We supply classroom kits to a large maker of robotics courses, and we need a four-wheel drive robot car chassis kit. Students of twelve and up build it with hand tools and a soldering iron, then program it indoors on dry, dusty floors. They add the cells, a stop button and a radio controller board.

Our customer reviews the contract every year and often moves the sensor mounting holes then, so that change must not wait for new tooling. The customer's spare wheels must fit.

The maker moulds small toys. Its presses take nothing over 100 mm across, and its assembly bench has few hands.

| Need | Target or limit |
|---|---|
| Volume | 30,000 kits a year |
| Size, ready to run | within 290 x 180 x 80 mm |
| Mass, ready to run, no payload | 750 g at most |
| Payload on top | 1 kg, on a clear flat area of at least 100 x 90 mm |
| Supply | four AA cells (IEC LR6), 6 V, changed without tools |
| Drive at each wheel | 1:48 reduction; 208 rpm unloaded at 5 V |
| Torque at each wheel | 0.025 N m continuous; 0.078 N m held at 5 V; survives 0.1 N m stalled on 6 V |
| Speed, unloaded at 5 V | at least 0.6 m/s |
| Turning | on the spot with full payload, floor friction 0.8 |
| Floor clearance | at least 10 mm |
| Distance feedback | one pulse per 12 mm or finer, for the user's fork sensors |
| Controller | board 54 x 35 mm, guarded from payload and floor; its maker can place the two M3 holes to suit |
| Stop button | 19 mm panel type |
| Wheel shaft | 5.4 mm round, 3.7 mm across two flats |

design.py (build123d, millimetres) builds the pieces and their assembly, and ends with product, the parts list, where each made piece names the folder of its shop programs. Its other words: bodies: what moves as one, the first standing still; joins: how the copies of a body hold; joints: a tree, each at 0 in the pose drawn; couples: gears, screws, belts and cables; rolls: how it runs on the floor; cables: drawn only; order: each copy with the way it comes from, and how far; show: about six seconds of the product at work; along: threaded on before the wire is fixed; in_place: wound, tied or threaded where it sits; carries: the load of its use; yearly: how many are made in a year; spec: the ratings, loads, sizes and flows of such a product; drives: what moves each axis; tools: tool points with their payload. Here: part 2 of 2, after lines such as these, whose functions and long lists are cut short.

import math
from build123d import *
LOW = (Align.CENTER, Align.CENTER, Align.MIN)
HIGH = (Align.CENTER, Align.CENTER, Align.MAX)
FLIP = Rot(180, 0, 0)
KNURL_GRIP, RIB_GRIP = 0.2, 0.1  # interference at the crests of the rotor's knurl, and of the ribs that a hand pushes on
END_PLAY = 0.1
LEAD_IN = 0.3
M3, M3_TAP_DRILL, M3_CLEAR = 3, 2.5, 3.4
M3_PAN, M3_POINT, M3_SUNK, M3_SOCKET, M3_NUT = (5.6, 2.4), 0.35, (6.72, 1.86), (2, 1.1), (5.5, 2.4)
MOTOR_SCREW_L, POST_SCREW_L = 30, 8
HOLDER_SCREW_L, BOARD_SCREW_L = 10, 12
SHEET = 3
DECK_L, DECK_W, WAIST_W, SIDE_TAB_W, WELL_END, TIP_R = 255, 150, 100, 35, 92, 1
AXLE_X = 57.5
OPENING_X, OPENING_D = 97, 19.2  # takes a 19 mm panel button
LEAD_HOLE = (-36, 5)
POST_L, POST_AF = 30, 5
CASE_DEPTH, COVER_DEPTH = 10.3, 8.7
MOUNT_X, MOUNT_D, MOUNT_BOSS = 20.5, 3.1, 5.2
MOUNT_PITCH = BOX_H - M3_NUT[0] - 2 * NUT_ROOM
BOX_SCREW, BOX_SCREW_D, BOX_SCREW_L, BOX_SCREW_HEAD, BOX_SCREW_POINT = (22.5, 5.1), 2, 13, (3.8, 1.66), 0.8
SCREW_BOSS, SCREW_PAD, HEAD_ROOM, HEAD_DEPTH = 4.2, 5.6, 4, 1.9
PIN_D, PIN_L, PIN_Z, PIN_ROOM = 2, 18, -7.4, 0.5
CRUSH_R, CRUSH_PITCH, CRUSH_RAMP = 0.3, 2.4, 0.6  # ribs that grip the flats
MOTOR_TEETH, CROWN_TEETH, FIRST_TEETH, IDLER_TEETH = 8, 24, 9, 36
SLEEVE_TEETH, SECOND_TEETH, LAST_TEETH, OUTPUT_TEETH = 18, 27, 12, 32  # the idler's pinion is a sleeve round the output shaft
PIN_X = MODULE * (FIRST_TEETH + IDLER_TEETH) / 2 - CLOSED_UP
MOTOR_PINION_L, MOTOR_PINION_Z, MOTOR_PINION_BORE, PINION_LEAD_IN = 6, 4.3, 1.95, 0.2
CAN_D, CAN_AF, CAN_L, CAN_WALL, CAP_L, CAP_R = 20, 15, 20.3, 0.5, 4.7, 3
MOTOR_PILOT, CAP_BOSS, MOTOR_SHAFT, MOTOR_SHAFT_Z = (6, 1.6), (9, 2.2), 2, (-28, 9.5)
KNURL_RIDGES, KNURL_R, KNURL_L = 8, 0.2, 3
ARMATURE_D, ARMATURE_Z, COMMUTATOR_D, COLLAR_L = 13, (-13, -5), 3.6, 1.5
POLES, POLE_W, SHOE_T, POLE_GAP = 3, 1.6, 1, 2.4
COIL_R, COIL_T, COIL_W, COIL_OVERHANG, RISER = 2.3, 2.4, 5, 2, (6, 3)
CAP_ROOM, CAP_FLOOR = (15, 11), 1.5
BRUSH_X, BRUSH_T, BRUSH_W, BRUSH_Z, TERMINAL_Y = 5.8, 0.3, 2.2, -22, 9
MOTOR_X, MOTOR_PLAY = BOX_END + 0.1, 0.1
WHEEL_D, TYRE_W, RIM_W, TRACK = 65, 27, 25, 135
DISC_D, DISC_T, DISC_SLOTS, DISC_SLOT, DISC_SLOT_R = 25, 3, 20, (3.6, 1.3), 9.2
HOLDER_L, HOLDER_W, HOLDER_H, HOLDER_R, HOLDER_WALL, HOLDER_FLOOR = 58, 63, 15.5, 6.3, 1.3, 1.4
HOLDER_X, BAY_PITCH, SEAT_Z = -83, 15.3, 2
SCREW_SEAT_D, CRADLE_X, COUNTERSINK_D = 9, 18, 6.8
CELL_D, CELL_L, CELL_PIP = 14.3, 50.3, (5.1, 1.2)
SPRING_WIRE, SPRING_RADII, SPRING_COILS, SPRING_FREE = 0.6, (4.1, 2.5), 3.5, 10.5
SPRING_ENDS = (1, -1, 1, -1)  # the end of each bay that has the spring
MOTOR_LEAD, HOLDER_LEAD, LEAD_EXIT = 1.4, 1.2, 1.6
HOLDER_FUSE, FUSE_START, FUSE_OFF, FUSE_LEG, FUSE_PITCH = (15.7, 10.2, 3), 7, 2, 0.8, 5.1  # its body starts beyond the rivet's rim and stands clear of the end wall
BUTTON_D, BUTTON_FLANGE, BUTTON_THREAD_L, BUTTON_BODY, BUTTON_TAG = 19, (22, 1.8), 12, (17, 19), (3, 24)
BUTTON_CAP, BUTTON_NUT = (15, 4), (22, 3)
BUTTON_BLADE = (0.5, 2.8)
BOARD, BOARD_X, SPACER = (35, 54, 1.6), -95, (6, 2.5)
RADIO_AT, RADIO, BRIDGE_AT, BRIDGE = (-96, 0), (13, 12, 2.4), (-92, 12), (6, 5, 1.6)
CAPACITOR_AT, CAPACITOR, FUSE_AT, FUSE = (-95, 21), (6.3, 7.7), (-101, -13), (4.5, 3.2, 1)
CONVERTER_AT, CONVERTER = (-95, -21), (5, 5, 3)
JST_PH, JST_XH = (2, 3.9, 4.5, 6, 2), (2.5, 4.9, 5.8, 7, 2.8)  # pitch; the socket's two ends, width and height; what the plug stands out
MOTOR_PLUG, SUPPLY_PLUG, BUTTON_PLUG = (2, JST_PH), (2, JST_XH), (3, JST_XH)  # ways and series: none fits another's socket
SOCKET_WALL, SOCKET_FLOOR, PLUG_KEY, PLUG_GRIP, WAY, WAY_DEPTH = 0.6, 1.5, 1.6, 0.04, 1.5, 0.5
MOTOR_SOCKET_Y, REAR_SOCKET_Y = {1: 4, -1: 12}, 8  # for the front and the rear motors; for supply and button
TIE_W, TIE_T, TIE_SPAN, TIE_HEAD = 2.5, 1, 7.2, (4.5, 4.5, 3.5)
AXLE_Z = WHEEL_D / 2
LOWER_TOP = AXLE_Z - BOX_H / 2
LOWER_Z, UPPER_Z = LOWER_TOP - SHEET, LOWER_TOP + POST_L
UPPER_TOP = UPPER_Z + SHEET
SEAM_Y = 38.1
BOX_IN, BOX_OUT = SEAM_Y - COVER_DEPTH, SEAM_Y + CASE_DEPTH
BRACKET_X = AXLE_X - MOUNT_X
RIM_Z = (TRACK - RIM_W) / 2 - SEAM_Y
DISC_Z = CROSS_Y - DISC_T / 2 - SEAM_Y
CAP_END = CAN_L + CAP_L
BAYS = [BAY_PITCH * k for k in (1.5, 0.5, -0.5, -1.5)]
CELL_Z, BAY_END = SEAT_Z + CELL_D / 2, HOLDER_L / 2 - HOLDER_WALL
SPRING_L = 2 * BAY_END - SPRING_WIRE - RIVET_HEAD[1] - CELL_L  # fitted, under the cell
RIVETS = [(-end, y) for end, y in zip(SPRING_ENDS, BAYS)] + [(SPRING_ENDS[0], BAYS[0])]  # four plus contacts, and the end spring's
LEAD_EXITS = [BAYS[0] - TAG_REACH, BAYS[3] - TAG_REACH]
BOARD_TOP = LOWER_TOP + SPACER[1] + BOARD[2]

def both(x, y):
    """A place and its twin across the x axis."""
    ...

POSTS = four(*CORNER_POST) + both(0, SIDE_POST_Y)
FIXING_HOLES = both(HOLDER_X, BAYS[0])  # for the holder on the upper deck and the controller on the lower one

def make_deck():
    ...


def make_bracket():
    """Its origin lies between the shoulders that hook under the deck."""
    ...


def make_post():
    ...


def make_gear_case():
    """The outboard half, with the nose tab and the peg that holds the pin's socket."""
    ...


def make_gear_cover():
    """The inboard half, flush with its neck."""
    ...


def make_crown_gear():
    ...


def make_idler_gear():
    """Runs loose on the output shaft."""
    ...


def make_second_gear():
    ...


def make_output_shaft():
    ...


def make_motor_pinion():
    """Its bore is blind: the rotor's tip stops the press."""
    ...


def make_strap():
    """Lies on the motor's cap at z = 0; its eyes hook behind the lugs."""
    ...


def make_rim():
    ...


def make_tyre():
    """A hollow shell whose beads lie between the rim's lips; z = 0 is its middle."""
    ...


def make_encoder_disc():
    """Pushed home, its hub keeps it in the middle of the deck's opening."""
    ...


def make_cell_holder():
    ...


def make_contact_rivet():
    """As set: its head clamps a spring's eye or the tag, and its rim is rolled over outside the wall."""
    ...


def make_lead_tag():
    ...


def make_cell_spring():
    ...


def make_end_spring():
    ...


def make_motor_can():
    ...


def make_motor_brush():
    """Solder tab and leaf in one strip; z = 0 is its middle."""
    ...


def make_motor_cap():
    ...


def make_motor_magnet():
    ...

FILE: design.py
def make_motor_rotor():
    """Shaft with its knurl, thrust collar and the three-pole stack."""
    with BuildPart() as rotor:
        with BuildSketch(Plane.XY.offset(ARMATURE_Z[0])):
            Circle(ARMATURE_D / 2)
            Circle(ARMATURE_D / 2 - SHOE_T, mode=Mode.SUBTRACT)
            with PolarLocations(ARMATURE_D / 2, POLES, 180 / POLES):
                Rectangle(3 * SHOE_T, POLE_GAP, mode=Mode.SUBTRACT)
            with PolarLocations((ARMATURE_D - SHOE_T) / 4, POLES):
                Rectangle(ARMATURE_D / 2, POLE_W)
        extrude(amount=ARMATURE_Z[1] - ARMATURE_Z[0])
        with Locations((0, 0, MOTOR_SHAFT_Z[0])):
            Cylinder(MOTOR_SHAFT / 2, MOTOR_SHAFT_Z[1] - MOTOR_SHAFT_Z[0], align=LOW)
        chamfer(rotor.edges().group_by(Axis.Z)[-1], PINION_LEAD_IN)
        with Locations((0, 0, -CAN_WALL - END_PLAY)):
            Cylinder(COMMUTATOR_D / 2, COLLAR_L, align=HIGH)
        with Locations((0, 0, MOTOR_SHAFT_Z[1] - 2 * CRUSH_RAMP)), PolarLocations((MOTOR_PINION_BORE + KNURL_GRIP) / 2 - KNURL_R, KNURL_RIDGES):
            Cylinder(KNURL_R, KNURL_L, align=HIGH)
            Cone(KNURL_R, KNURL_R / 4, CRUSH_RAMP, align=LOW)
    return rotor.part


def make_motor_winding():
    """Three coils and their commutator."""
    rotor, riser_z = make_motor_rotor(), ARMATURE_Z[0] - COIL_OVERHANG / 2
    with BuildPart() as winding:
        with BuildSketch(Plane.YZ.offset(COIL_R)), Locations((0, sum(ARMATURE_Z) / 2)):
            SlotOverall(ARMATURE_Z[1] - ARMATURE_Z[0] + 2 * COIL_OVERHANG, COIL_W, rotation=90)
        coil = extrude(amount=COIL_T, mode=Mode.PRIVATE)
        with PolarLocations(0, POLES):
            add(coil)
        with Locations((0, 0, riser_z)):
            Cylinder(RISER[0] / 2, RISER[1], align=HIGH)
            Cylinder(COMMUTATOR_D / 2, riser_z + CAP_END - CAP_FLOOR - END_PLAY, align=HIGH)
        add(rotor, mode=Mode.SUBTRACT)
    return winding.part


# Standard parts


def pan_screw(diameter, length, head, height, point):
    with BuildPart() as screw:
        Cylinder(head / 2, height, align=LOW)
        fillet(screw.edges().sort_by(Axis.Z)[-1], 0.5 * height)
        Cylinder(diameter / 2, length, align=HIGH)
        chamfer(screw.edges().sort_by(Axis.Z)[0], point)
        with BuildSketch(Plane.XY.offset(height)):
            Rectangle(head / 2, head / 8)
            Rectangle(head / 8, head / 2)
        extrude(amount=-height / 2, mode=Mode.SUBTRACT)
    return screw.part


def m3_screw(length):
    return pan_screw(M3, length, *M3_PAN, M3_POINT)


def make_holder_screw():
    with BuildPart() as screw:
        Cone(M3 / 2, M3_SUNK[0] / 2, M3_SUNK[1], align=HIGH)
        Cylinder(M3 / 2, HOLDER_SCREW_L, align=HIGH)
        with BuildSketch():
            RegularPolygon(M3_SOCKET[0] / 2, 6, major_radius=False)
        extrude(amount=-M3_SOCKET[1], mode=Mode.SUBTRACT)
    return screw.part


def hex_nut(thread, across, height):
    with BuildPart() as nut:
        with BuildSketch():
            RegularPolygon(across / 2, 6, major_radius=False)
            Circle(thread / 2, mode=Mode.SUBTRACT)
        extrude(amount=height)
    return nut.part


def make_gear_pin():
    with BuildPart() as pin:
        Cylinder(PIN_D / 2, PIN_L, align=LOW)
        chamfer(pin.edges().filter_by(GeomType.CIRCLE), 0.2)
    return pin.part


def make_holder_fuse():
    """z = 0 is the outside of the holder's end wall. The sleeved leg grips its hole and is soldered into the tag; the bare one takes the red lead."""
    with BuildPart() as fuse:
        with Locations((FUSE_START, -FUSE_PITCH / 2, FUSE_OFF)):
            Box(*HOLDER_FUSE, align=(Align.MIN, Align.CENTER, Align.CENTER))
        with Locations((0, 0, FUSE_OFF + 1)):
            Cylinder((LEAD_EXIT + RIB_GRIP) / 2, FUSE_OFF + 1 + HOLDER_WALL - END_PLAY, align=HIGH)
        Cylinder(FUSE_LEG / 2, HOLDER_WALL + 1.5 * SPRING_WIRE, align=HIGH)
        with Locations(Pos(0, 0, FUSE_OFF) * Rot(0, 90, 0)):
            Cylinder((LEAD_EXIT - RIB_GRIP) / 2, FUSE_START + 1, align=LOW)
        with Locations(Pos(FUSE_START + 1, -FUSE_PITCH, FUSE_OFF) * Rot(0, -90, 0)):
            Cylinder(FUSE_LEG / 2, 4.5, align=LOW)
    return fuse.part


# The buyer's parts


def make_cell():
    with BuildPart() as cell:
        Cylinder(CELL_D / 2, CELL_L - CELL_PIP[1], align=LOW)
        fillet(cell.edges().filter_by(GeomType.CIRCLE), 0.4)
        Cylinder(CELL_PIP[0] / 2, CELL_L, align=LOW)
    return cell.part


def make_stop_button():
    with BuildPart() as button:
        Cylinder(BUTTON_FLANGE[0] / 2, BUTTON_FLANGE[1], align=LOW)
        chamfer(button.edges().sort_by(Axis.Z)[-1], 1)
        Cylinder(BUTTON_D / 2, BUTTON_THREAD_L, align=HIGH)
        Cylinder(BUTTON_BODY[0] / 2, BUTTON_BODY[1], align=HIGH)
        with Locations(both(0, BUTTON_TAG[0])):
            Box(*BUTTON_BLADE, BUTTON_TAG[1], align=HIGH)
        add(make_button_cap(), mode=Mode.SUBTRACT)
    return button.part


def make_button_cap():
    with BuildPart() as cap:
        with Locations((0, 0, BUTTON_FLANGE[1])):
            Cylinder(BUTTON_CAP[0] / 2, BUTTON_CAP[1], align=HIGH)
        with Locations((0, 0, BUTTON_FLANGE[1] - BUTTON_CAP[1])):
            Cylinder(BUTTON_CAP[0] / 2 + 1, 1, align=LOW)
    return cap.part


def make_spacer():
    with BuildPart() as spacer:
        Cylinder(SPACER[0] / 2, SPACER[1], align=LOW)
        Hole(M3_CLEAR / 2)
    return spacer.part


def make_controller():
    """z = 0 is the top of its board."""
    with BuildPart() as controller:
        with Locations((BOARD_X, 0)):
            Box(*BOARD, align=HIGH)
        with Locations(FIXING_HOLES):
            Hole(M3_CLEAR / 2)
    return controller.part


def make_controller_parts():
    """Radio module, two double bridges, reservoir capacitor, the logic's converter and resettable fuse."""
    with BuildPart() as parts:
        with Locations(RADIO_AT):
            Box(*RADIO, align=LOW)
        with Locations(both(*BRIDGE_AT)):
            Box(*BRIDGE, align=LOW)
        with Locations(CAPACITOR_AT):
            Cylinder(CAPACITOR[0] / 2, CAPACITOR[1], align=LOW)
        with Locations(CONVERTER_AT):
            Box(*CONVERTER, align=LOW)
        with Locations(FUSE_AT):
            Box(*FUSE, align=LOW)
    return parts.part


def keyed_plug(ways, series, grip=PLUG_GRIP):
    """z = 0 is the mouth of its socket; the ways lie along x and the key on +y. Without its contacts"""
    pitch, ends, width, height, proud = series
    length = (ways - 1) * pitch + ends
    with BuildPart() as plug:
        Box(length, width, proud, align=LOW)
        Box(length - 2 * SOCKET_WALL + grip, width - 2 * SOCKET_WALL + grip, height - SOCKET_FLOOR, align=HIGH)
        chamfer(plug.edges().group_by(Axis.Z)[0], LEAD_IN)
        Box(PLUG_KEY, width / 2, height / 2, align=(Align.CENTER, Align.MIN, Align.MAX))
        with Locations((0, 0, proud)), GridLocations(pitch, 0, ways, 1):
            Box(WAY, WAY, WAY_DEPTH, align=HIGH, mode=Mode.SUBTRACT)
    return plug.part


def keyed_socket(ways, series):
    pitch, ends, width, height, _ = series
    with BuildPart() as socket:
        Box((ways - 1) * pitch + ends, width, height, align=HIGH)
        add(keyed_plug(ways, series, 0), mode=Mode.SUBTRACT)
    return socket.part


def make_cable_tie():
    """Drawn tight through two holes of a deck, whose face is z = 0, round two layers of leads."""
    with BuildPart() as tie:
        with BuildSketch(Plane.YZ), Locations((0, MOTOR_LEAD - SHEET / 2)):
            RectangleRounded(TIE_SPAN + 2 * TIE_T, SHEET + 2 * MOTOR_LEAD + 2 * TIE_T, TIE_T)
            Rectangle(TIE_SPAN, SHEET + 2 * MOTOR_LEAD, mode=Mode.SUBTRACT)
        extrude(amount=TIE_W / 2, both=True)
        with Locations((0, 0, 2 * MOTOR_LEAD)):
            Box(*TIE_HEAD, align=LOW)
    return tie.part


# Where things stand
CORNERS = {"front left": (1, 1), "front right": (1, -1), "rear right": (-1, -1), "rear left": (-1, 1)}
GEARBOXES = [Plane((sx * AXLE_X, sy * SEAM_Y, AXLE_Z), x_dir=(-sx, 0, 0), z_dir=(0, sy, 0)).location for sx, sy in CORNERS.values()]
MOTORS = [box * Plane((MOTOR_X, 0, 0), x_dir=(0, 1, 0), z_dir=(-1, 0, 0)).location for box in GEARBOXES]
STRAPS = [box * Plane((MOTOR_X + CAP_END, 0, 0), x_dir=(0, 0, 1), z_dir=(1, 0, 0)).location for box in GEARBOXES]
BRACKETS = [Plane((sx * BRACKET_X, sy * y + SHEET / 2, LOWER_Z), x_dir=(1, 0, 0), z_dir=(0, -1, 0)).location for sx, sy in CORNERS.values() for y in (BOX_IN - SHEET / 2, BOX_OUT + SHEET / 2)]
MOUNTS = [box * Pos(*place) for box in GEARBOXES for place in both(MOUNT_X, MOUNT_PITCH / 2)]
HOLDER = Pos(HOLDER_X, 0, UPPER_TOP)
FUSE_PLACE = HOLDER * Plane((HOLDER_L / 2, LEAD_EXITS[1], CELL_Z), x_dir=(0, 1, 0), z_dir=(1, 0, 0)).location
# The motors' sockets open upward; those of supply and button open to the rear, where a finger reaches them with both decks on
MOTOR_SOCKETS = [Pos(HOLDER_X, sy * MOTOR_SOCKET_Y[sx], BOARD_TOP + JST_PH[3]) for sx, sy in CORNERS.values()]
SUPPLY_SOCKET, BUTTON_SOCKET = (Plane((BOARD_X - BOARD[0] / 2, way * REAR_SOCKET_Y, BOARD_TOP + JST_XH[2] / 2), x_dir=(0, -1, 0), z_dir=(-1, 0, 0)).location for way in (-1, 1))


def on_end_wall(end, y, off=0):
    """A place on the inside of the holder's end wall, with x across the bays and z into the bay."""
    return HOLDER * Plane((end * (BAY_END - off), y, CELL_Z), x_dir=(0, 1, 0), z_dir=(-end, 0, 0)).location


if __name__ == "__main__":
    deck, bracket, post = make_deck(), make_bracket(), make_post()
    case, cover, strap, pin = make_gear_case(), make_gear_cover(), make_strap(), make_gear_pin()
    shaft, second, idler, crown, pinion = make_output_shaft(), make_second_gear(), make_idler_gear(), make_crown_gear(), make_motor_pinion()
    can, cap, magnet, brush, rotor, winding = make_motor_can(), make_motor_cap(), make_motor_magnet(), make_motor_brush(), make_motor_rotor(), make_motor_winding()
    rim, tyre, disc = make_rim(), make_tyre(), make_encoder_disc()
    holder, rivet, tag, spring, end_spring, cell = make_cell_holder(), make_contact_rivet(), make_lead_tag(), make_cell_spring(), make_end_spring(), make_cell()
    long_screw, short_screw, board_screw, holder_screw, nut = m3_screw(MOTOR_SCREW_L), m3_screw(POST_SCREW_L), m3_screw(BOARD_SCREW_L), make_holder_screw(), hex_nut(M3, *M3_NUT)
    box_screw, spacer, tie = pan_screw(BOX_SCREW_D, BOX_SCREW_L, *BOX_SCREW_HEAD, BOX_SCREW_POINT), make_spacer(), make_cable_tie()
    motor_socket, motor_plug = keyed_socket(*MOTOR_PLUG), keyed_plug(*MOTOR_PLUG)
    assembly = Compound(children=[
        Pos(0, 0, LOWER_Z) * deck,  # Deck-1
        Pos(0, 0, UPPER_Z) * deck,  # Deck-2
        *[Pos(x, y, LOWER_TOP + POST_L / 2) * post for x, y in POSTS],  # Post
        *[Pos(x, y, LOWER_Z) * FLIP * short_screw for x, y in POSTS],  # Post screw
        *[Pos(x, y, UPPER_TOP) * short_screw for x, y in POSTS],  # Post screw
        *[place * bracket for place in BRACKETS],  # Bracket
        *[place * Pos(0, 0, CASE_DEPTH + SHEET) * long_screw for place in MOUNTS],  # Motor screw
        *[place * Pos(0, 0, -COVER_DEPTH - SHEET) * FLIP * nut for place in MOUNTS],  # Nut
        *[box * case for box in GEARBOXES],  # Gear case
        *[box * FLIP * cover for box in GEARBOXES],  # Gear cover
        *[box * Pos(x, y, CASE_DEPTH - HEAD_DEPTH) * box_screw for box in GEARBOXES for x, y in both(*BOX_SCREW)],  # Case screw
        *[box * Pos(PIN_X, 0, PIN_Z) * pin for box in GEARBOXES],  # Gear pin
        *[box * shaft for box in GEARBOXES],  # Output shaft
        *[box * Pos(PIN_X, 0) * second for box in GEARBOXES],  # Second gear
        *[box * idler for box in GEARBOXES],  # Idler gear
        *[box * Pos(PIN_X, 0) * crown for box in GEARBOXES],  # Crown gear
        *[motor * Pos(0, 0, MOTOR_PINION_Z) * pinion for motor in MOTORS],  # Motor pinion
        *[motor * can for motor in MOTORS],  # Motor can
        *[motor * cap for motor in MOTORS],  # Motor cap
        *[motor * Rot(0, 0, turn) * magnet for motor in MOTORS for turn in (0, 180)],  # Motor magnet
        *[motor * Pos(0, 0, BRUSH_Z) * Rot(0, turn, 0) * brush for motor in MOTORS for turn in (0, 180)],  # Motor brush
        *[motor * rotor for motor in MOTORS],  # Motor rotor
        *[motor * winding for motor in MOTORS],  # Motor winding
        *[place * strap for place in STRAPS],  # Strap
        *[box * Pos(0, 0, DISC_Z + DISC_T) * FLIP * disc for box in GEARBOXES],  # Encoder disc
        *[box * Pos(0, 0, RIM_Z) * rim for box in GEARBOXES],  # Rim
        *[box * Pos(0, 0, RIM_Z + RIM_W / 2) * tyre for box in GEARBOXES],  # Tyre
        HOLDER * holder,  # Cell holder-1
        *[HOLDER * Pos(x, y, SEAT_Z - (COUNTERSINK_D - M3_SUNK[0]) / 2) * holder_screw for x, y in both(0, BAYS[0])],  # Holder screw
        *[HOLDER * Pos(x, y, -SHEET) * FLIP * nut for x, y in both(0, BAYS[0])],  # Nut
        *[on_end_wall(end, y, SPRING_WIRE) * rivet for end, y in RIVETS],  # Contact rivet
        on_end_wall(*RIVETS[3]) * Rot(0, 0, 180) * tag,  # Lead tag-1
        on_end_wall(*RIVETS[4]) * end_spring,  # End spring-1
        FUSE_PLACE * make_holder_fuse(),  # Holder fuse-1
        *[on_end_wall(end, y) * spring for end, y in zip(SPRING_ENDS[1:], BAYS[1:])],  # Cell spring
        *[on_end_wall(end, y, SPRING_L) * cell for end, y in zip(SPRING_ENDS, BAYS)],  # Cell
        Pos(OPENING_X, 0, UPPER_TOP) * make_stop_button(),  # Stop button-1
        Pos(OPENING_X, 0, UPPER_TOP) * make_button_cap(),  # Button cap-1
        Pos(OPENING_X, 0, UPPER_Z) * FLIP * hex_nut(BUTTON_D, *BUTTON_NUT),  # Button nut-1
        Pos(0, 0, BOARD_TOP) * make_controller(),  # Controller board-1
        Pos(0, 0, BOARD_TOP) * make_controller_parts(),  # Controller chips-1
        *[place * motor_socket for place in MOTOR_SOCKETS],  # Motor socket
        *[place * motor_plug for place in MOTOR_SOCKETS],  # Motor plug
        SUPPLY_SOCKET * keyed_socket(*SUPPLY_PLUG),  # Supply socket-1
        SUPPLY_SOCKET * keyed_plug(*SUPPLY_PLUG),  # Supply plug-1
        BUTTON_SOCKET * keyed_socket(*BUTTON_PLUG),  # Button socket-1
        BUTTON_SOCKET * keyed_plug(*BUTTON_PLUG),  # Button plug-1
        Pos(LEAD_HOLE[0], 0, LOWER_TOP) * tie,  # Cable tie-1
        Pos(LEAD_HOLE[0], 0, UPPER_Z) * FLIP * tie,  # Cable tie-2
        *[Pos(x, y, LOWER_TOP) * spacer for x, y in FIXING_HOLES],  # Spacer
        *[Pos(x, y, BOARD_TOP) * board_screw for x, y in FIXING_HOLES],  # Board screw
        *[Pos(x, y, LOWER_Z) * FLIP * nut for x, y in FIXING_HOLES],  # Nut
    ])


def copies(name, *numbers):
    return [f"{name}-{number}" for number in numbers]


def pair(name, n):
    """The two copies that belong to corner n."""
    return copies(name, 2 * n - 1, 2 * n)


def put(names, way, travel):
    return {"put": [names] if isinstance(names, str) else names, "from": list(way), "travel": travel}


UP, DOWN = (0, 0, 1), (0, 0, -1)
# At each wheel, in N m: for good (0.4 A, 0.8 W in the winding); held on 5 V (1 A); held on a full 6 V, which the gears must bear
RATED, PEAK, STALL = 0.025, 0.078, 0.1
WHEEL_SPEED = 208 * 6  # degrees a second, unloaded on 5 V
STAGES = [("wheel", "Output shaft", 0, None), ("second gear", "Second gear", PIN_X, -OUTPUT_TEETH / LAST_TEETH), ("idler", "Idler gear", 0, -SECOND_TEETH / SLEEVE_TEETH), ("crown", "Crown gear", PIN_X, -IDLER_TEETH / FIRST_TEETH)]
bodies, joins, joints, couples, drives, gearmotors, mounting, wheels = {"frame": ["Deck-1"]}, [], [], [], [], [], [], []
for n, (corner, (sx, sy)) in enumerate(CORNERS.items(), 1):
    inboard, outboard = (0, -sy, 0), (0, sy, 0)
    for k, (stage, gear, x, ratio) in enumerate(STAGES):
        bodies[f"{corner} {stage}"] = [f"{gear}-{n}"]
        joints.append({"name": f"{corner} {stage}", "type": "hinge", "on": "frame", "moves": f"{corner} {stage}", "at": [sx * (AXLE_X - x), sy * SEAM_Y, AXLE_Z], "axis": [0, 1, 0]})
        if ratio:
            couples.append({"follows": f"{corner} {stage}", "drive": f"{corner} {STAGES[k - 1][0]}", "ratio": ratio, "between": [f"{gear}-{n}", f"{STAGES[k - 1][1]}-{n}"]})
    bodies[f"{corner} wheel"] += [f"Rim-{n}", f"Tyre-{n}", f"Encoder disc-{n}"]
    bodies[f"{corner} rotor"] = [f"Motor rotor-{n}", f"Motor winding-{n}", f"Motor pinion-{n}"]
    joints.append({"name": f"{corner} rotor", "type": "hinge", "on": "frame", "moves": f"{corner} rotor", "at": [sx * (AXLE_X - MOTOR_X), sy * SEAM_Y, AXLE_Z], "axis": [-sx, 0, 0]})
    couples.append({"follows": f"{corner} rotor", "drive": f"{corner} crown", "ratio": sy * CROWN_TEETH / MOTOR_TEETH, "between": [f"Motor pinion-{n}", f"Crown gear-{n}"]})
    drives.append({"joint": f"{corner} wheel", "by": [f"Motor can-{n}", f"Motor rotor-{n}"], "rated": RATED, "peak": PEAK, "speed": WHEEL_SPEED})
    joins += [[f"Motor pinion-{n}", f"Motor rotor-{n}", "press"], [f"Rim-{n}", f"Output shaft-{n}", "press"], [f"Encoder disc-{n}", f"Output shaft-{n}", "press"],
              [f"Tyre-{n}", f"Rim-{n}", "clamp"],  # stretched over the rim, between its lips
              [f"Strap-{n}", f"Gear case-{n}", "snap"], [f"Strap-{n}", f"Gear cover-{n}", "snap"]]
    gearmotors += [
        {"group": f"motor {n}", "steps": [
            {"put": [f"Motor {part}-{n}" for part in ("can", "cap", "rotor", "winding")] + pair("Motor magnet", n) + pair("Motor brush", n)},
            put(f"Motor pinion-{n}", (sx, 0, 0), 10)]},
        {"group": f"gearmotor {n}", "steps": [
            {"put": [f"Gear case-{n}"]},
            *[put(name, inboard, 35) for name in (f"Gear pin-{n}", f"Output shaft-{n}", f"Second gear-{n}", f"Idler gear-{n}", f"@motor {n}", f"Crown gear-{n}", f"Gear cover-{n}")],
            put(pair("Case screw", n), outboard, 20),
            put(f"Strap-{n}", (-sx, 0, 0), 30),
            put(f"Encoder disc-{n}", inboard, 10)]},
        {"group": f"wheel {n}", "steps": [{"put": [f"Rim-{n}"]}, put(f"Tyre-{n}", outboard, 30)]}]
    mounting += [put(f"Bracket-{2 * n - 1}", DOWN, 35), put(f"@gearmotor {n}", UP, 35), put(f"Bracket-{2 * n}", outboard, 15), put(pair("Motor screw", n), outboard, 35), put(pair("Nut", n), inboard, 6)]
    wheels.append(put(f"@wheel {n}", outboard, 15))
joins += [[rivet, "Cell holder-1", "stake"] for rivet in copies("Contact rivet", 1, 2, 3, 4, 5)]
joins += [[f"Contact rivet-{n}", contact, "stake"] for n, contact in enumerate([*copies("Cell spring", 1, 2, 3), "Lead tag-1", "End spring-1"], 1)]
joins += [["Holder fuse-1", "Cell holder-1", "press"]]  # by its sleeved leg, which is then soldered to the tag
joins += [[cell, "Cell holder-1", "snap"] for cell in copies("Cell", 1, 4)]
joins += [[cell, "Cell holder-1", "rests"] for cell in copies("Cell", 2, 3)]  # also pinched between spring and rivet
joins += [[f"{name} plug-{n}", f"{name} socket-{n}", "press"] for name, count in (("Motor", 4), ("Supply", 1), ("Button", 1)) for n in range(1, count + 1)]
joins += [[f"Cable tie-{n}", f"Deck-{n}", "tie"] for n in (1, 2)]

# Motor rail: 6 V from four AA cells in series, behind 1 ohm and at most 0.1 ohm of fuse; 0.7 A running, 2.5 A with all four motors held.
# Holder (red, behind its own resettable fuse of 1.85 A, and black) > supply plug, 3 A > the controller's resettable fuse > button plug, 3 A > stop button, latching, 5 A, which cuts both rails.
# Logic rail: 3.3 V, 0.1 A, from the controller's buck-boost converter, which works from 1.8 V.
# Each motor (5 ohm) has its own bridge, a plug of 2 A and a red and a black lead. A bridge limits its motor to 1 A and
# shuts off after 5 s over 0.45 A; all four throttle back when the motor rail falls to 3 V.
# The cells give one wheel its peak, or all four 0.05 N m at once: the car spins on the spot on any floor when empty,
# and with its 1 kg up to a friction of 0.6. The kit has no brakes, and no forks for its encoder discs.
cables = []
BLADE_X, BLADE_Z = OPENING_X - BUTTON_BLADE[0] / 2, UPPER_TOP - BUTTON_TAG[1] + BUTTON_BLADE[1] / 2
LEAD_BEND, RUN_Z = 5, UPPER_Z - 5  # the leads run along the middle, clear of the encoder discs
TIED = (LEAD_HOLE[0] + TIE_HEAD[0] / 2, LEAD_HOLE[0] - TIE_HEAD[0] / 2)
FORE, AFT = (1, 0, 0), (-1, 0, 0)


def lead(diameter, colour, *points):
    cables.append({"d": diameter, "finish": f"{colour} plastic", "through": [["frame", [round(value, 2) for value in at], list(way)] for at, way in points]})


def way_in(socket, plug, side):
    """Where a lead ends in the first (-1) or the last (1) way of the plug in that socket."""
    ways, (pitch, *_, proud) = plug
    return tuple((socket * Pos(side * (ways - 1) * pitch / 2, 0, proud - WAY_DEPTH)).position)


def into_rear(x, y, z):
    """A lead comes aft under the upper deck and turns down and forward into its plug; the loop is its slack for unplugging."""
    return [((x - 1, y, RUN_Z), AFT), ((x - 1 - (RUN_Z - z) / 2, y, (RUN_Z + z) / 2), DOWN), ((x - 1, y, z), FORE), ((x, y, z), FORE)]


for (sx, sy), socket in zip(CORNERS.values(), MOTOR_SOCKETS):
    for level in (1, -1):
        tab = (sx * (AXLE_X - MOTOR_X + BRUSH_Z), sy * (SEAM_Y - TERMINAL_Y - BRUSH_W / 2), AXLE_Z + level * BRUSH_X)
        tied_y, tied_z = sy * MOTOR_LEAD * (1 - sx / 2), LOWER_TOP + MOTOR_LEAD * (1 + level / 2)
        x, y, z = way_in(socket, MOTOR_PLUG, -level)
        bend = HOLDER_X + JST_PH[0] / 2 + LEAD_BEND - x
        lead(MOTOR_LEAD, "red" if level == sx else "black", (tab, (0, -sy, 0)), *[((at, tied_y, tied_z), AFT) for at in TIED],
             ((x + bend, y, z + 1 + bend), AFT), ((x, y, z + 1), DOWN), ((x, y, z), DOWN))
# The black lead starts at the end spring, the red one on the bare leg of the holder's fuse
BLACK_START = (HOLDER_X + BAY_END, LEAD_EXITS[0], UPPER_TOP + CELL_Z)
RED_START = tuple((FUSE_PLACE * Pos(FUSE_START - 2, -FUSE_PITCH, FUSE_OFF + FUSE_LEG / 2)).position)
for colour, sy, (x, y, z) in zip(("black", "red"), (1, -1), (BLACK_START, RED_START)):
    hole_y, end = sy * (LEAD_HOLE[1] + HOLDER_LEAD / 2), way_in(SUPPLY_SOCKET, SUPPLY_PLUG, -sy)
    lead(HOLDER_LEAD, colour,
         ((x, y, z), FORE),
         ((x + LEAD_BEND / 2, y, z), FORE),
         ((LEAD_HOLE[0], hole_y, UPPER_TOP), DOWN),
         ((LEAD_HOLE[0], hole_y, UPPER_Z), DOWN),
         ((LEAD_HOLE[0] - LEAD_BEND, hole_y, RUN_Z), AFT),
         ((HOLDER_X, end[1], RUN_Z), AFT), *into_rear(*end))
for side in (1, -1):
    tied_z = UPPER_Z - MOTOR_LEAD * (1 - side / 2)
    lead(MOTOR_LEAD, "red",
         ((BLADE_X, side * BUTTON_TAG[0], BLADE_Z), AFT),
         ((OPENING_X - BUTTON_D / 2, side * BUTTON_TAG[0], BLADE_Z), AFT),
         *[((x, 0, tied_z), AFT) for x in (AXLE_X - DISC_D, *TIED, -AXLE_X - DISC_D / 2)], *into_rear(*way_in(BUTTON_SOCKET, BUTTON_PLUG, -side)))

YELLOW, WHITE, BLACK = "#f2ea1c plastic", "#f2f0e6 plastic", "#141416 plastic"
MOTOR = "brushed DC motor, size 130, 3 to 6 V 1 W, 10000 rpm at 5 V, knurled shaft"
BUTTON = "latching push button switch 19 mm, 5 A, with nut"
CONTROLLER = "radio controller module, 1.8 to 9 V, with buck-boost logic supply, four H-bridges 1.5 A with current limit and stall cut-out, and resettable fuse"


def made(name, material, finish, **more):
    return {name: {"folder": name.lower().replace(" ", "_"), "material": material, "finish": finish, **more}}


product = {
    "name": "Four-wheel drive robot car chassis",
    "yearly": 30000,
    "pieces": {
        **made("Deck", "acrylic", "#1c2ad8 plastic"),
        **made("Bracket", "acrylic", "clear"),
        **made("Post", "brass C360", "brass"),
        **made("Gear case", "ABS", YELLOW),
        **made("Gear cover", "ABS", YELLOW),
        **made("Output shaft", "acetal (POM)", WHITE),
        **made("Second gear", "acetal (POM)", WHITE),
        **made("Idler gear", "PA6", WHITE),
        **made("Crown gear", "acetal (POM)", WHITE),
        **made("Motor pinion", "PA6", WHITE),
        **made("Strap", "TPU", "clear", flexible=True),
        **made("Rim", "ABS", "#fbd000 plastic"),
        **made("Tyre", "rubber NR", "black rubber"),
        **made("Encoder disc", "ABS", BLACK),
        **made("Cell holder", "PP", BLACK),
        **made("Contact rivet", "brass C260", "brass", set=True),
        **made("Lead tag", "brass C260", "brass"),
        **made("Cell spring", "spring steel", "nickel", flexible=True),
        **made("End spring", "spring steel", "nickel", flexible=True),
        "Motor can": {"bought": MOTOR, "material": "steel", "finish": "zinc steel", "grams": 5},
        "Motor cap": {"bought": MOTOR, "material": "PA6", "finish": BLACK, "grams": 1},
        "Motor magnet": {"bought": MOTOR, "material": "ferrite", "finish": "dark grey paint", "grams": 2},
        "Motor brush": {"bought": MOTOR, "material": "phosphor bronze", "finish": "copper", "grams": 0.07},
        "Motor rotor": {"bought": MOTOR, "material": "steel", "finish": "steel", "grams": 4.3},
        "Motor winding": {"bought": MOTOR, "material": "copper", "finish": "copper", "grams": 2.5},
        "Holder fuse": {"bought": "resettable fuse, radial, holds 1.85 A, trips at 3.7 A, one leg sleeved", "material": "plastic", "finish": YELLOW, "grams": 1},
        "Gear pin": {"bought": f"ISO2338 {PIN_D}x{PIN_L}"},
        "Case screw": {"bought": f"TAPPING {BOX_SCREW_D}x{BOX_SCREW_L}"},
        "Motor screw": {"bought": f"ISO7045 M3x{MOTOR_SCREW_L}"},
        "Post screw": {"bought": f"ISO7045 M3x{POST_SCREW_L}"},
        "Holder screw": {"bought": f"ISO10642 M3x{HOLDER_SCREW_L}", "finish": "zinc steel"},
        "Board screw": {"bought": f"ISO7045 M3x{BOARD_SCREW_L}"},
        "Nut": {"bought": "ISO4032 M3"},
        "Cell": {"bought": "CELL AA", "grams": 23},
        "Stop button": {"bought": BUTTON, "material": "PA6", "finish": BLACK, "grams": 8, "threads": [{"male": True, "d": BUTTON_D, "pitch": 1, "from": [0, 0, 0], "to": [0, 0, -BUTTON_THREAD_L]}]},
        "Button cap": {"bought": BUTTON, "material": "PA6", "finish": "red plastic", "grams": 1},
        "Button nut": {"bought": "panel nut M19x1", "material": "PA6", "finish": BLACK, "grams": 1, "threads": [{"male": False, "d": BUTTON_D, "pitch": 1, "from": [0, 0, 0], "to": [0, 0, BUTTON_NUT[1]]}]},
        "Controller board": {"bought": CONTROLLER, "material": "FR4", "finish": "green plastic", "grams": 6},
        "Controller chips": {"bought": CONTROLLER, "material": "plastic", "finish": BLACK, "grams": 2},
        "Motor socket": {"bought": CONTROLLER, "material": "PA6", "finish": WHITE, "grams": 0.15},
        "Supply socket": {"bought": CONTROLLER, "material": "PA6", "finish": WHITE, "grams": 0.3},
        "Button socket": {"bought": CONTROLLER, "material": "PA6", "finish": WHITE, "grams": 0.4},
        "Motor plug": {"bought": "JST PHR-2 plug with crimp contacts, 2 A", "material": "PA6", "finish": WHITE, "grams": 0.15},
        "Supply plug": {"bought": "JST XHP-2 plug with crimp contacts, 3 A", "material": "PA6", "finish": WHITE, "grams": 0.3},
        "Button plug": {"bought": "JST XHP-3 plug with crimp contacts, 3 A", "material": "PA6", "finish": WHITE, "grams": 0.4},
        "Cable tie": {"bought": "cable tie 2.5 x 100, cut short", "material": "PA6", "finish": BLACK, "grams": 0.15},
        "Spacer": {"bought": "nylon spacer 6 x 2.5 for M3", "material": "PA6", "finish": WHITE, "grams": 0.1},
    },
    "bodies": bodies,
    "joins": joins,
    "joints": joints,
    "couples": couples,
    "drives": drives,
    "rolls": {"along": [1, 0, 0], "wheels": [[f"{corner} wheel", f"Tyre-{n}"] for n, corner in enumerate(CORNERS, 1)]},
    "tools": [{"on": "Deck-2", "at": [0, 0, UPPER_TOP], "payload_kg": 1}],
    "carries": [{"on": ["Deck-2"], "newtons": 10}],
    "cables": cables,

    "order": [
        *gearmotors,
        {"group": "holder", "steps": [
            {"put": ["Cell holder-1"]},
            put([*copies("Cell spring", 1, 2, 3), "End spring-1", "Lead tag-1"], UP, 15),
            put(copies("Contact rivet", 1, 3), FORE, 15), put(copies("Contact rivet", 2, 4, 5), AFT, 15),
            put("Holder fuse-1", FORE, 15)]},
        {"group": "upper deck", "steps": [
            {"put": ["Deck-2"]},
            put("@holder", UP, 20), put(copies("Holder screw", 1, 2), UP, 25), put(copies("Nut", 9, 10), DOWN, 10),
            put(["Stop button-1", "Button cap-1"], UP, 30), put("Button nut-1", DOWN, 30),
            {"put": ["Cable tie-2"], "in_place": "tied"}]},
        {"put": ["Deck-1"]},
        *mounting,
        put(copies("Post", *range(1, 7)), UP, 10), put(copies("Post screw", *range(1, 7)), DOWN, 12),
        put(copies("Spacer", 1, 2), UP, 35),
        put(["Controller board-1", "Controller chips-1", *copies("Motor socket", 1, 2, 3, 4), "Supply socket-1", "Button socket-1"], UP, 35),
        put(copies("Board screw", 1, 2), UP, 35), put(copies("Nut", 11, 12), DOWN, 10),
        put(copies("Motor plug", 1, 2, 3, 4), UP, 15), {"put": ["Cable tie-1"], "in_place": "tied"},
        put("@upper deck", UP, 30), put(copies("Post screw", *range(7, 13)), UP, 12),
        put(["Supply plug-1", "Button plug-1"], AFT, 10),
        *wheels,
        put(copies("Cell", 1, 2, 3, 4), UP, 20),
    ],
    "show": [{"move": {"roll": 250}, "seconds": 2.5}, {"move": {"roll": -100}, "seconds": 2.5}, {"move": {"roll": 0}, "seconds": 1}],
    "spec": {"size": [DECK_L, TRACK + TYRE_W, None], "grams": 630, "volts": 6, "loads": [{"joint": f"{corner} wheel", "newton_metres": STALL} for corner in CORNERS]},
}
